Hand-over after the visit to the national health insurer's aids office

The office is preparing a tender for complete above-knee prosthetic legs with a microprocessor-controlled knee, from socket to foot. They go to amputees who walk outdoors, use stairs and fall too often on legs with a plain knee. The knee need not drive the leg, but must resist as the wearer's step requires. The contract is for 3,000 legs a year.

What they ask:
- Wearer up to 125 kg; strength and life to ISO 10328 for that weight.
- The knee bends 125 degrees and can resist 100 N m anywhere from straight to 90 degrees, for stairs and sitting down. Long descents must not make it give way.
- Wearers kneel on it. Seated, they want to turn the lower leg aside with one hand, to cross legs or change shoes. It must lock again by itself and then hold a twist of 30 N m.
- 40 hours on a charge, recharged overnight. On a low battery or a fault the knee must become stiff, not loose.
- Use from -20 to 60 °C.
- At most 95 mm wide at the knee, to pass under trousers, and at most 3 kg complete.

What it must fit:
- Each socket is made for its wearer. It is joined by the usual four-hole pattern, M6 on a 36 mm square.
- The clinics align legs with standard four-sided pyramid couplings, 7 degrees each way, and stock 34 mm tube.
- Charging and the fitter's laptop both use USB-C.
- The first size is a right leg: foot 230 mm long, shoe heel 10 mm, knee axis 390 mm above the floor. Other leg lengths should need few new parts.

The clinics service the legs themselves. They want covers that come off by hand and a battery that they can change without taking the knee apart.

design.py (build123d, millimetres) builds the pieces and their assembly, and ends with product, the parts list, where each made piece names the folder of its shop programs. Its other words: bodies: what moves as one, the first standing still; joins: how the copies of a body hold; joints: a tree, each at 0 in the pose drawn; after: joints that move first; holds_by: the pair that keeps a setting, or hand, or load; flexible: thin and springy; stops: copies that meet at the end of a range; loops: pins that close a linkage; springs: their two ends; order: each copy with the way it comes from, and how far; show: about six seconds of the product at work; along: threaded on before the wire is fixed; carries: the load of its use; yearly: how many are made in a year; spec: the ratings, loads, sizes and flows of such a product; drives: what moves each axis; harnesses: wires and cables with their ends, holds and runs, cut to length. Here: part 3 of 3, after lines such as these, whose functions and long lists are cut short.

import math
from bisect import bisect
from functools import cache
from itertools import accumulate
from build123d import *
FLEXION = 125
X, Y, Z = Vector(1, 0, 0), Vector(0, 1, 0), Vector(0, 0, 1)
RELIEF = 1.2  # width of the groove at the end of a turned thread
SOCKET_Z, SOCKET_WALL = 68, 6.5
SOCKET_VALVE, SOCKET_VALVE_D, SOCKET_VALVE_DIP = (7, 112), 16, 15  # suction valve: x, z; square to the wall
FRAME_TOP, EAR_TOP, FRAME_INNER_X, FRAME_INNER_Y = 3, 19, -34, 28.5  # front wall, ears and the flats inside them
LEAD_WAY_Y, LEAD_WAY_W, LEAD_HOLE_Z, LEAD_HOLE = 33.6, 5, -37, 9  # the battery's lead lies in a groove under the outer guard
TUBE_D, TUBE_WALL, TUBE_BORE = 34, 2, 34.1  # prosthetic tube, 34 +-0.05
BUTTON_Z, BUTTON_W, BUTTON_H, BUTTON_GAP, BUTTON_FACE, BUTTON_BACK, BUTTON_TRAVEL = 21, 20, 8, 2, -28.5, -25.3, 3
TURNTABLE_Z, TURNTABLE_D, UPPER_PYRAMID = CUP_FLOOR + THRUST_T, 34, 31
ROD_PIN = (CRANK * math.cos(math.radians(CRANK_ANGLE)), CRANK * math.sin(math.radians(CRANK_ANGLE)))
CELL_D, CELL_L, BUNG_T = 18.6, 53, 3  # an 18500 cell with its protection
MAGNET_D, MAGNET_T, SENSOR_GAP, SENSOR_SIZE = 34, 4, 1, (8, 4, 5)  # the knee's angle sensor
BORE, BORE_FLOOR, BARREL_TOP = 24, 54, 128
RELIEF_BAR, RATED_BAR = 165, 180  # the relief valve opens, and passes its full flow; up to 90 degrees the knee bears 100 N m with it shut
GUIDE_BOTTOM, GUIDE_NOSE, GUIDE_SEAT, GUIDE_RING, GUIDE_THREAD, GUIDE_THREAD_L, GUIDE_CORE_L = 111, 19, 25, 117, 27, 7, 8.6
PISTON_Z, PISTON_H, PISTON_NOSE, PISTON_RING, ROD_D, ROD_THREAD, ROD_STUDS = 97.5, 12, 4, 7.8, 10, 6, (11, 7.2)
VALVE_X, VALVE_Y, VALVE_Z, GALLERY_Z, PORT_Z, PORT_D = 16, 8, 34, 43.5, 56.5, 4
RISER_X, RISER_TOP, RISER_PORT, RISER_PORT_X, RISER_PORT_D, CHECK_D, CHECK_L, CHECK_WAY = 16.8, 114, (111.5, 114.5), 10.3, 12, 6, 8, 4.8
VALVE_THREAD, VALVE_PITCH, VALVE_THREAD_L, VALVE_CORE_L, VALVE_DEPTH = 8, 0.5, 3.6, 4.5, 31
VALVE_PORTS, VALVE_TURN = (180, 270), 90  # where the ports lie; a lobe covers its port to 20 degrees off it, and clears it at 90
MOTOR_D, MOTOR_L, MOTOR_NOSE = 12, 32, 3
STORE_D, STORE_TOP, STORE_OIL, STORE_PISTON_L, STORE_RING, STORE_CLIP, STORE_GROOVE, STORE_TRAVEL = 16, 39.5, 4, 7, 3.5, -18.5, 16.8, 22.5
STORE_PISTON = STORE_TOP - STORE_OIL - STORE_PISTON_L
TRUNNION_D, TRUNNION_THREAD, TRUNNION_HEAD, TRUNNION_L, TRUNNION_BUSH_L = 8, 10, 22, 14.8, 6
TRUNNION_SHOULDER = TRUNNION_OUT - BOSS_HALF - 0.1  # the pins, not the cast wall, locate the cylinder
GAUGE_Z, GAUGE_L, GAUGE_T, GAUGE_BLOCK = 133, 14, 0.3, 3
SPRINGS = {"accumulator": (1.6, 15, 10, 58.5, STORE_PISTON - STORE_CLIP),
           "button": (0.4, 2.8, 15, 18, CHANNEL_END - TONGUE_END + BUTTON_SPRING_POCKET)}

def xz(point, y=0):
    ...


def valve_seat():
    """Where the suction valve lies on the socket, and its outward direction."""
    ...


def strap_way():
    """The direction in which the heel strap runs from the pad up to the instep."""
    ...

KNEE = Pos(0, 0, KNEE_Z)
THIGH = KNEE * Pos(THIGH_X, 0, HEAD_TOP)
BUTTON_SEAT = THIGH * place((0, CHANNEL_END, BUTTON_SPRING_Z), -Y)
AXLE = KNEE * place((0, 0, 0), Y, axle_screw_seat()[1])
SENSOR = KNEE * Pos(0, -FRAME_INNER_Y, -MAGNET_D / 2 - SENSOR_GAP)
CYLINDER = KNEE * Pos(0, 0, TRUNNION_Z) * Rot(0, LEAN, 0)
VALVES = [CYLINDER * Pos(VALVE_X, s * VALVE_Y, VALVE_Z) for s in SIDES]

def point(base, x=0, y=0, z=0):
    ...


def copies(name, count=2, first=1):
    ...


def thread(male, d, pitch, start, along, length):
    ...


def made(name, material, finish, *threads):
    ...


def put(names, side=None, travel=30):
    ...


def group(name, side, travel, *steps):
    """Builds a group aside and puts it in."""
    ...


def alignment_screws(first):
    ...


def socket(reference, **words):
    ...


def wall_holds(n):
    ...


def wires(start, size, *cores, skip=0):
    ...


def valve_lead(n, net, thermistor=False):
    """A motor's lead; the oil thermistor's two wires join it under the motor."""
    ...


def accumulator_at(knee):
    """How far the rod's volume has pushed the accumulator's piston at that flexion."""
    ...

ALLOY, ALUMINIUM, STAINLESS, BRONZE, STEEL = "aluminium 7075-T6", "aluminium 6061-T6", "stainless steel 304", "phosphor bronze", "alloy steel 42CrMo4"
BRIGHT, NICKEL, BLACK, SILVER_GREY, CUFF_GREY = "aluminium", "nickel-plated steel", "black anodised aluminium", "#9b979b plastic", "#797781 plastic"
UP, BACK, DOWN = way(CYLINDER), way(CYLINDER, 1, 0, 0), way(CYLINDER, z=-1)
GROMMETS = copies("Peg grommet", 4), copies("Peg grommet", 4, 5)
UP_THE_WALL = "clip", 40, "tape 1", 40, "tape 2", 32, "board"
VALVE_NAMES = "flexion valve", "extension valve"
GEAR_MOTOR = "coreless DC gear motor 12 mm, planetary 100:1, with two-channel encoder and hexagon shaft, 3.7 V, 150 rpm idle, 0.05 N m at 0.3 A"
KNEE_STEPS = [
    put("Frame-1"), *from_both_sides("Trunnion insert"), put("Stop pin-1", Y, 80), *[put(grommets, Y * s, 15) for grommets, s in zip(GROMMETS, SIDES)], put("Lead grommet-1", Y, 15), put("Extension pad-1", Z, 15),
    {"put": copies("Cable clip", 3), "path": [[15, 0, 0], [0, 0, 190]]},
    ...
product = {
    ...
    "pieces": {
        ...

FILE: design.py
        **made("Trunnion pin", STEEL, "chrome", thread(True, TRUNNION_THREAD, 1, (0, 0, RELIEF), Z, TRUNNION_SHOULDER - RELIEF)),
        **made("Valve spool", "stainless steel 420", "stainless steel"),
        **made("Accumulator piston", BRONZE, "bronze"),
        **made("Control board", "FR4", "green plastic"),
        **made("Inner clamp", ALUMINIUM, BLACK),
        **made("Outer clamp", ALUMINIUM, BLACK),
        **made("Tube", ALLOY, BRIGHT),
        **made("Tube adapter", STEEL, NICKEL),
        **made("Foot spring", ALLOY, BRIGHT),
        **made("Foot shell", "foam", "#e9bf9f plastic"),
        **made("Lower cuff", "TPU", CUFF_GREY),
        **made("Upper cuff", "TPU", CUFF_GREY),
        **made("Heel pad", "rubber", "black rubber"),
        **made("Heel strap", "rubber", "black rubber"),
        **{name: entry for spring in SPRINGS for name, entry in made(spring.capitalize() + " spring", "spring steel", "steel").items()},
        "Alignment screw": {"bought": "ISO4026 M8x14"},
        "Fill screw": {"bought": "ISO4026 M5x5"},
        "Keeper screw": {"bought": "ISO4026 M4x8"},
        "Axle screw": {"bought": "ISO4026 M4x8"},
        "Adapter bolt": {"bought": "ISO4762 M5x16"},
        "Clamp bolt": {"bought": "ISO4762 M5x16"},
        "Foot bolt": {"bought": "ISO4762 M5x30 12.9"},
        "Pyramid screw": {"bought": "ISO10642 M5x12 10.9"},
        "Socket screw": {"bought": "ISO10642 M6x20 10.9"},
        "Board screw": {"bought": "ISO7045 M2x8"},
        "Stop pin": {"bought": "hardened dowel pin ISO 8734 10 x 70", "material": "bearing steel 100Cr6", "finish": "steel", "grams": 43},
        "Zero pin": {"bought": "hardened dowel pin 2 m6 x 8, steel, ISO 8734", "material": "bearing steel 100Cr6", "finish": "steel", "grams": 0.2},
        "Accumulator circlip": {"bought": "bore circlip DIN 472 16 x 1, groove 16.8 x 1.1", "material": "spring steel", "finish": "blackened spring steel", "grams": 0.6, "flexible": True},
        "Check valve": {"bought": "insert check valve 6 x 8, ball and spring, opens at 0.1 bar, 5 l/min at 1 bar, 280 bar", "material": STAINLESS, "finish": "stainless steel", "grams": 1.1},
        "Relief valve": {"bought": f"insert pressure relief valve 6 x 12, ball and spring, opens at {RELIEF_BAR} bar, 3 l/min at {RATED_BAR} bar", "material": STAINLESS, "finish": "stainless steel", "grams": 1.8},
        "Expander plug": {"bought": "pull expander sealing plug 4 x 4.5, 350 bar", "material": STAINLESS, "finish": "stainless steel", "grams": 0.4},
        "Riser plug": {"bought": "press-in sealing plug 6 x 6.5", "material": STAINLESS, "finish": "stainless steel", "grams": 1.2},
        "Socket sleeve": {"bought": "compression limiter for M6, 6.4 x 9 x 6.5", "material": STAINLESS, "finish": "stainless steel", "grams": 1.6},
        "Back-up ring": {"bought": "scarf-cut PTFE back-up ring 10 x 13.2 x 1.2", "material": "PTFE", "finish": "white plastic", "grams": 0.15, "flexible": True},
        "Spool washer": {"bought": "PTFE washer 3.2 x 7 x 0.5", "material": "PTFE", "finish": "white plastic", "grams": 0.03},
        "Knee washer": {"bought": "acetal thrust washer 22.2 x 30 x 1", "material": "acetal (POM)", "finish": "black plastic", "grams": 0.45},
        **{name + " O-ring": {"bought": "ORING " + size} for name, size in (("Spool", "5x1"), ("Accumulator", "13x1.5"), ("Rod", "10x2"), ("Wiper", "10x1.5"))},
        **{name + " O-ring": {"bought": f"O-ring {size}, NBR 90 Shore A", "material": "rubber NBR", "finish": "black rubber", "grams": grams}
           for name, size, grams in (("Guide", "22x1.5", 0.16), ("Piston", "20x2", 0.27))},
        **{name + " bush": {"bought": "wrapped composite bush " + size, "material": "mild steel strip with sintered bronze and PTFE lining", "finish": "tin-plated steel", "grams": grams}
           for name, size, grams in (("Knee", "22 x 25 x 10", 8.2), ("Eye", "8 x 10 x 10", 2.1), ("Trunnion", "8 x 10 x 6", 1.3), ("Rod", "10 x 12 x 10", 2.6))},
        "Board spacer": {"bought": "nylon spacer 2.2 x 4 x 2", "material": "PA6", "finish": "white plastic", "grams": 0.02},
        "Valve motor": {"bought": GEAR_MOTOR, "material": "steel", "finish": "zinc steel", "grams": 17, "threads": [thread(True, VALVE_THREAD, VALVE_PITCH, (0, 0, 0), Z, MOTOR_NOSE)]},
        "Motor shaft": {"bought": GEAR_MOTOR, "material": "steel", "finish": "steel", "grams": 0.6},
        "Battery": {"bought": "rechargeable lithium-ion cell 18500, 3.7 V 2 Ah, with protection board, thermistor and leads", "material": "steel", "finish": "blue plastic", "grams": 36},
        "Ring magnet": {"bought": "ring magnet 30.1 x 34 x 4, N35, magnetised across its diameter", "material": "steel", "finish": NICKEL, "grams": 5.9},
        "Angle sensor": {"bought": "linear Hall sensor, potted 8 x 4 x 5, with leads, 3.3 V 2 mA", "material": "PBT", "finish": "black plastic", "grams": 0.4},
        "Oil thermistor": {"bought": "NTC temperature sensor 10 kohm, potted in a cap 3 x 10, with leads, to 125 C", "material": STAINLESS, "finish": "stainless steel", "grams": 0.3},
        "Strain gauges": {"bought": "foil strain gauge full bridge for bending, 1000 ohm, with leads", "material": "PET", "finish": "orange plastic", "grams": 0.7},
        "Battery bung": {"bought": "rubber washer 6 x 19.4 x 3", "material": "rubber EPDM", "finish": "black rubber", "grams": 1},
        "Peg grommet": {"bought": "rubber sleeve 3.5 x 6 x 3", "material": "rubber EPDM", "finish": "black rubber", "grams": 0.07},
        "Lead grommet": {"bought": "rubber sleeve 7 x 9 x 5", "material": "rubber EPDM", "finish": "black rubber", "grams": 0.15},
        "Cable clip": {"bought": "self-adhesive cable clip 8 x 6 for 2 to 2.5 mm", "material": "PA6", "finish": "white plastic", "grams": 0.1},
        "Suction valve": {"bought": "prosthetic socket expulsion valve M16 x 1", "material": "ABS", "finish": "white plastic", "grams": 3,
                          "threads": [thread(True, SOCKET_VALVE_D, 1, (0, 0, 0), -Z, SOCKET_WALL)]},
    },
    "bodies": {
        "shin": ["Frame-1"],
        "thigh": ["Knee head-1", "Ring magnet-1", "Clevis bolt-1", "Pyramid-2", "Rotator body-1", "Thrust washer-1", "Rotator ring-1", "Button spring-1",
                  *copies("Knee bush"), *copies("Alignment screw", 4, 5), *copies("Pyramid screw", 4)],
        "button": ["Rotator button-1"],
        "socket": ["Rotator turntable-1", "Socket adapter-1", "Socket-1", "Socket anchor-1", "Distal pad-1", "Suction valve-1",
                   *copies("Alignment screw", 4, 9), *copies("Socket sleeve", 4), *copies("Socket screw", 4)],
        "cylinder": ["Cylinder body-1", "Rod guide-1", "Guide O-ring-1", "Rod O-ring-1", "Back-up ring-1", "Wiper O-ring-1", "Rod bush-1", "Riser plug-1", "Relief valve-1", "Fill screw-1",
                     "Accumulator spring-1", "Accumulator circlip-1", "Oil thermistor-1", *copies("Expander plug", 3),
                     *[c for name in ("Trunnion bush", "Check valve", "Zero pin", "Valve motor", "Spool washer") for c in copies(name)]],
        "piston": ["Piston-1", "Piston O-ring-1", "Piston rod-1", "Rod eye-1", "Eye bush-1"],
        "accumulator": ["Accumulator piston-1", "Accumulator O-ring-1"],
        **{name: [f"Valve spool-{n}", f"Motor shaft-{n}", f"Spool O-ring-{n}"] for n, name in enumerate(VALVE_NAMES, 1)},
    },
    # Fixed threads are locked with anaerobic adhesive; only those that it seals are listed
    "joins": [
        ["Foot shell-1", "Foot spring-1", "overmould"], ["Foot shell-1", "Heel pad-1", "rests"], ["Heel strap-1", "Heel pad-1", "glue"],
        ["Tube adapter-1", "Tube-1", "clamp"], ["Inner clamp-1", "Tube-1", "clamp"], ["Frame-1", "Inner clamp-1", "clamp"], ["Outer clamp-1", "Frame-1", "clamp"],
        ["Upper cuff-1", "Lower cuff-1", "press"], ["Upper cuff-1", "Outer clamp-1", "press"],  # cuffs and guards are soft push fits that come off by hand
        *[[guard, other, "press"] for guard, grommets in zip(("Inner guard-1", "Outer guard-1"), GROMMETS) for other in (*grommets, "Closure strip-1")],
        *[[c, "Frame-1", "glue"] for c in (*GROMMETS[0], *GROMMETS[1], *copies("Cable clip", 3), "Lead grommet-1", "Angle sensor-1", "Extension pad-1")],
        ["Ring magnet-1", "Knee head-1", "glue"], ["Strain gauges-1", "Tube-1", "glue"], ["Oil thermistor-1", "Cylinder body-1", "glue"],
        ["Distal pad-1", "Socket anchor-1", "glue"],  # anchor and suction valve are bedded in sealing putty, which keeps the socket airtight; it is no piece
        *[[c, "Cylinder body-1", "glue"] for c in ("Fill screw-1", *copies("Zero pin"))], ["Piston-1", "Piston rod-1", "glue"],  # anaerobic sealant
        *[[c, "Cylinder body-1", "press"] for c in (*copies("Expander plug", 3), "Riser plug-1", "Relief valve-1", *copies("Check valve"), *copies("Trunnion bush"))],
        ["Rod bush-1", "Rod guide-1", "press"], ["Eye bush-1", "Rod eye-1", "press"], ["Stop pin-1", "Frame-1", "press"],
        *[[c, host, "press"] for name, host in (("Knee bush", "Knee head-1"), ("Battery bung", "Knee axle-1")) for c in copies(name)],
    ],
    "joints": [
        {"name": "knee", "type": "hinge", "on": "shin", "moves": "thigh", "at": point(KNEE), "axis": list(Y), "range": [0, FLEXION], "holds_by": "load"},
        {"name": "trunnion", "type": "hinge", "on": "shin", "moves": "cylinder", "at": point(CYLINDER), "axis": list(Y)},  # its loop allows only -10.2 to 1.5 degrees
        {"name": "piston", "type": "slide", "on": "cylinder", "moves": "piston", "at": point(CYLINDER, z=PISTON_Z), "axis": DOWN, "range": [PISTON_Z + PISTON_H - GUIDE_BOTTOM, PISTON_Z - BORE_FLOOR]},
        {"name": "accumulator", "type": "slide", "on": "cylinder", "moves": "accumulator", "at": point(CYLINDER, z=STORE_PISTON), "axis": DOWN, "range": [-STORE_OIL, STORE_TRAVEL], "holds_by": "load"},
        *[{"name": name, "type": "hinge", "on": "cylinder", "moves": name, "at": point(valve), "axis": UP, "range": [shut, shut + VALVE_TURN]}
          for name, valve, shut in zip(VALVE_NAMES, VALVES, (0, -VALVE_TURN))],
        {"name": "button", "type": "slide", "on": "thigh", "moves": "button", "at": point(THIGH, 0, BUTTON_BACK, BUTTON_Z), "axis": list(Y), "range": [0, BUTTON_TRAVEL]},
        {"name": "rotator", "type": "hinge", "on": "thigh", "moves": "socket", "at": point(THIGH, z=TURNTABLE_Z), "axis": list(Z), "after": {"button": BUTTON_TRAVEL},
         "holds_by": ["Rotator button-1", "Rotator turntable-1"]},
    ],
    "loops": [{"between": ["piston", "thigh"], "at": point(KNEE, *xz(ROD_PIN)), "axis": list(Y)}],
    "stops": [
        {"joint": "knee", "at": 0, "between": ["Knee head-1", "Extension pad-1"]},
        {"joint": "knee", "at": FLEXION, "between": ["Knee head-1", "Stop pin-1"]},
        {"joint": "accumulator", "at": -STORE_OIL, "between": ["Accumulator piston-1", "Cylinder body-1"]},
        *[{"joint": name, "at": shut, "between": [f"Valve spool-{n}", f"Zero pin-{n}"]} for n, (name, shut) in enumerate(zip(VALVE_NAMES, (0, -VALVE_TURN)), 1)],
        {"joint": "button", "at": 0, "between": ["Rotator button-1", "Rotator turntable-1"]},
        {"joint": "button", "at": BUTTON_TRAVEL, "between": ["Rotator button-1", "Rotator body-1"]},
    ],
    "springs": [
        {"copy": "Accumulator spring-1", "from": ["cylinder", point(CYLINDER, z=STORE_CLIP)], "to": ["accumulator", point(CYLINDER, z=STORE_PISTON)]},
        {"copy": "Button spring-1", "from": ["thigh", point(BUTTON_SEAT)], "to": ["button", point(BUTTON_SEAT, z=SPRINGS["button"][4])]},
    ],
    # Supply: 3.7 V from the lithium-ion cell, 0.65 A while both motors turn and 40 mA on average; 3.3 V from the board's regulator for processor, sensors and encoders, 25 mA.
    # Cell and its thermistor: J1, charged at 0.3 A from the USB-C socket J6, which also takes the fitter's laptop.
    # Valve motors: 0.3 A each from the two bridges of the DRV8847, with their encoders on J2 and J3. Strain gauges (ankle moment): J4. Knee angle sensor: J5.
    # Oil thermistor: J3. From 70 C the board beeps and stiffens the knee, and at 80 C the flexion valve stays shut until the damper has cooled.
    # The motors only turn valves, so there is no stop circuit. On a low cell or a sensor fault that it detects, the board beeps and sets high flexion damping, which the gearing holds without current.
    # If the supply breaks or a motor fails in mid-swing, an open valve stays open: the spring-shut valve that must prevent this is not in the model.
    "harnesses": [
        valve_lead(0, "FLEX"), valve_lead(1, "EXT", thermistor=True),
        {"name": "Gauge lead", "after": "Clamp bolt-2",
         "ends": {"gauges": {"on": "Strain gauges-1", "by": "lead", "at": [TUBE_WALL + GAUGE_BLOCK / 2 - TUBE_D / 2, 0, GAUGE_Z + GAUGE_L], "out": list(Z), "row": list(Y), "pitch": 1}, "board": socket("J4")},
         "holds": wall_holds(1),
         "runs": [{"via": ["gauges", 95, *UP_THE_WALL], "cover": "twisted"}],
         "wires": wires("gauges", "AWG28", ("+3V3", "red", 0.004), ("GAUGE_P", "green", 0.001), ("GAUGE_N", "white", 0.001), ("GND", "black", 0.004))},
        {"name": "Angle lead", "after": "Angle sensor-1",
         "ends": {"sensor": {"on": "Angle sensor-1", "by": "lead", "at": point(SENSOR, 0, SENSOR_SIZE[1] / 2, -SENSOR_SIZE[2]), "out": list(-Z), "row": list(X), "pitch": 1}, "board": socket("J5")},
         "holds": {"tape": {"by": "tape", "on": "Frame-1", "at": point(KNEE, -2, 1 - FRAME_INNER_Y, -42), "along": [-0.3, 0, -1]}},
         "runs": [{"via": ["sensor", 20, "tape", 60, point(KNEE, -18, -23, -64), "board"], "cover": "twisted"}],
         "wires": wires("sensor", "AWG30", ("+3V3", "red", 0.002), ("HALL", "white", 0.001), ("GND", "black", 0.002))},
        {"name": "Battery lead", "after": "Battery bung-2",
         "ends": {"cell": {"on": "Battery-1", "by": "lead", "at": point(AXLE, z=CELL_L / 2 - BUNG_T), "out": list(Y), "row": list(X), "pitch": 1}, "board": socket("J1")},
         "holds": {"tape": {"by": "tape", "on": "Frame-1", "at": point(KNEE, 0, LEAD_WAY_Y + 1.1, LEAD_HOLE_Z / 2), "along": list(-Z)}},
         "runs": [["cell", 26, "tape", 55, point(KNEE, 0, FRAME_INNER_Y + 2, LEAD_HOLE_Z), point(KNEE, -8, 20, LEAD_HOLE_Z + 2), "board"]],
         "wires": wires("cell", "AWG28", ("VBAT", "red", 0.65), ("NTC", "yellow", 0.001), ("GND", "black", 0.65))},
    ],
    "drives": [{"joint": name, "by": [f"Valve motor-{n}", f"Motor shaft-{n}"], "rated": 0.05, "peak": 0.12, "speed": 900} for n, name in enumerate(VALVE_NAMES, 1)],
    "order": [
        put("Heel pad-1"),
        *group("foot", Z, 20, put("Foot spring-1"), put("Pyramid-1", Z, 20), put(copies("Foot bolt", 4), -Z, 60), put("Foot shell-1", -Z, 90)),  # the shell is foamed on, not put on
        put("Heel strap-1", strap_way(), 60),
        put("Tube adapter-1", Z), *alignment_screws(1),
        *group("knee unit", Z, 60, *KNEE_STEPS, put("Upper cuff-1", -Z, 90), put("Lower cuff-1", -Z, 50)), put("Adapter bolt-1", Y),
        *group("rotator", Z, 30, put("Rotator body-1"), *group("push button", -Y, 40, put("Rotator button-1"), put("Button spring-1", Y, 15)),
               put("Thrust washer-1", Z, 20), put("Rotator turntable-1", Z, 20), put("Rotator ring-1", Z, 30)), *alignment_screws(5),
        *group("socket", Z, 30, put("Socket-1"), put("Socket anchor-1", Z, 260), put(copies("Socket sleeve", 4), -Z, 15), put("Socket adapter-1", -Z, 15),
               put(copies("Socket screw", 4), -Z), put("Distal pad-1", Z, 260), put("Suction valve-1", valve_seat()[1])), *alignment_screws(9),
        *group("outer guard", Y, 60, put("Outer guard-1")), put("Closure strip-1", -Y, 50), put("Inner guard-1", -Y, 60),
    ],
    "show": [{"move": {"knee": knee, "accumulator": accumulator_at(knee), "flexion valve": flexion, "extension valve": extension, "button": BUTTON_TRAVEL * pressed, "rotator": turn}, "seconds": seconds}
             for knee, flexion, extension, pressed, turn, seconds in (
                 (0, 23, 0, 0, 0, 0.1), (15, 23, -50, 0, 0, 0.4), (0, 23, -50, 0, 0, 0.4), (0, 90, 0, 0, 0, 0.2), (65, 35, 0, 0, 0, 0.6), (0, 23, -62, 0, 0, 0.6), (90, 26, 0, 0, 0, 1.1),
                 (90, 26, 0, 1, 0, 0.2), (90, 26, 0, 1, 90, 0.5), (90, 26, 0, 1, 0, 0.5), (90, 40, 0, 0, 0, 0.2), (FLEXION, 40, 0, 0, 0, 0.6), (90, 40, 0, 0, 0, 0.4), (0, 0, 0, 0, 0, 0.8))],
    "carries": [{"on": ["Socket anchor-1"], "newtons": 1226}],
    "spec": {"grams": 2975, "volts": 3.7, "run_hours": 40, "celsius": [-20, 60], "mates": [["Socket adapter-1", "holes 36"]],
             "loads": [{"joint": "knee", "newton_metres": 100}, {"in": "Cylinder body-1", "bar": RATED_BAR}],
             "flows": [{"of": "oil", "bar": RATED_BAR, "in": point(CYLINDER, *inlet), "out": point(CYLINDER, z=STORE_TOP - STORE_OIL / 2), "open": {name: shut + VALVE_TURN}, "shut": {name: shut}}
                       for name, inlet, shut in zip(VALVE_NAMES, ((0, 0, PORT_Z + 10), (RISER_X, 0, RISER_PORT[0])), (0, -VALVE_TURN))]},
}
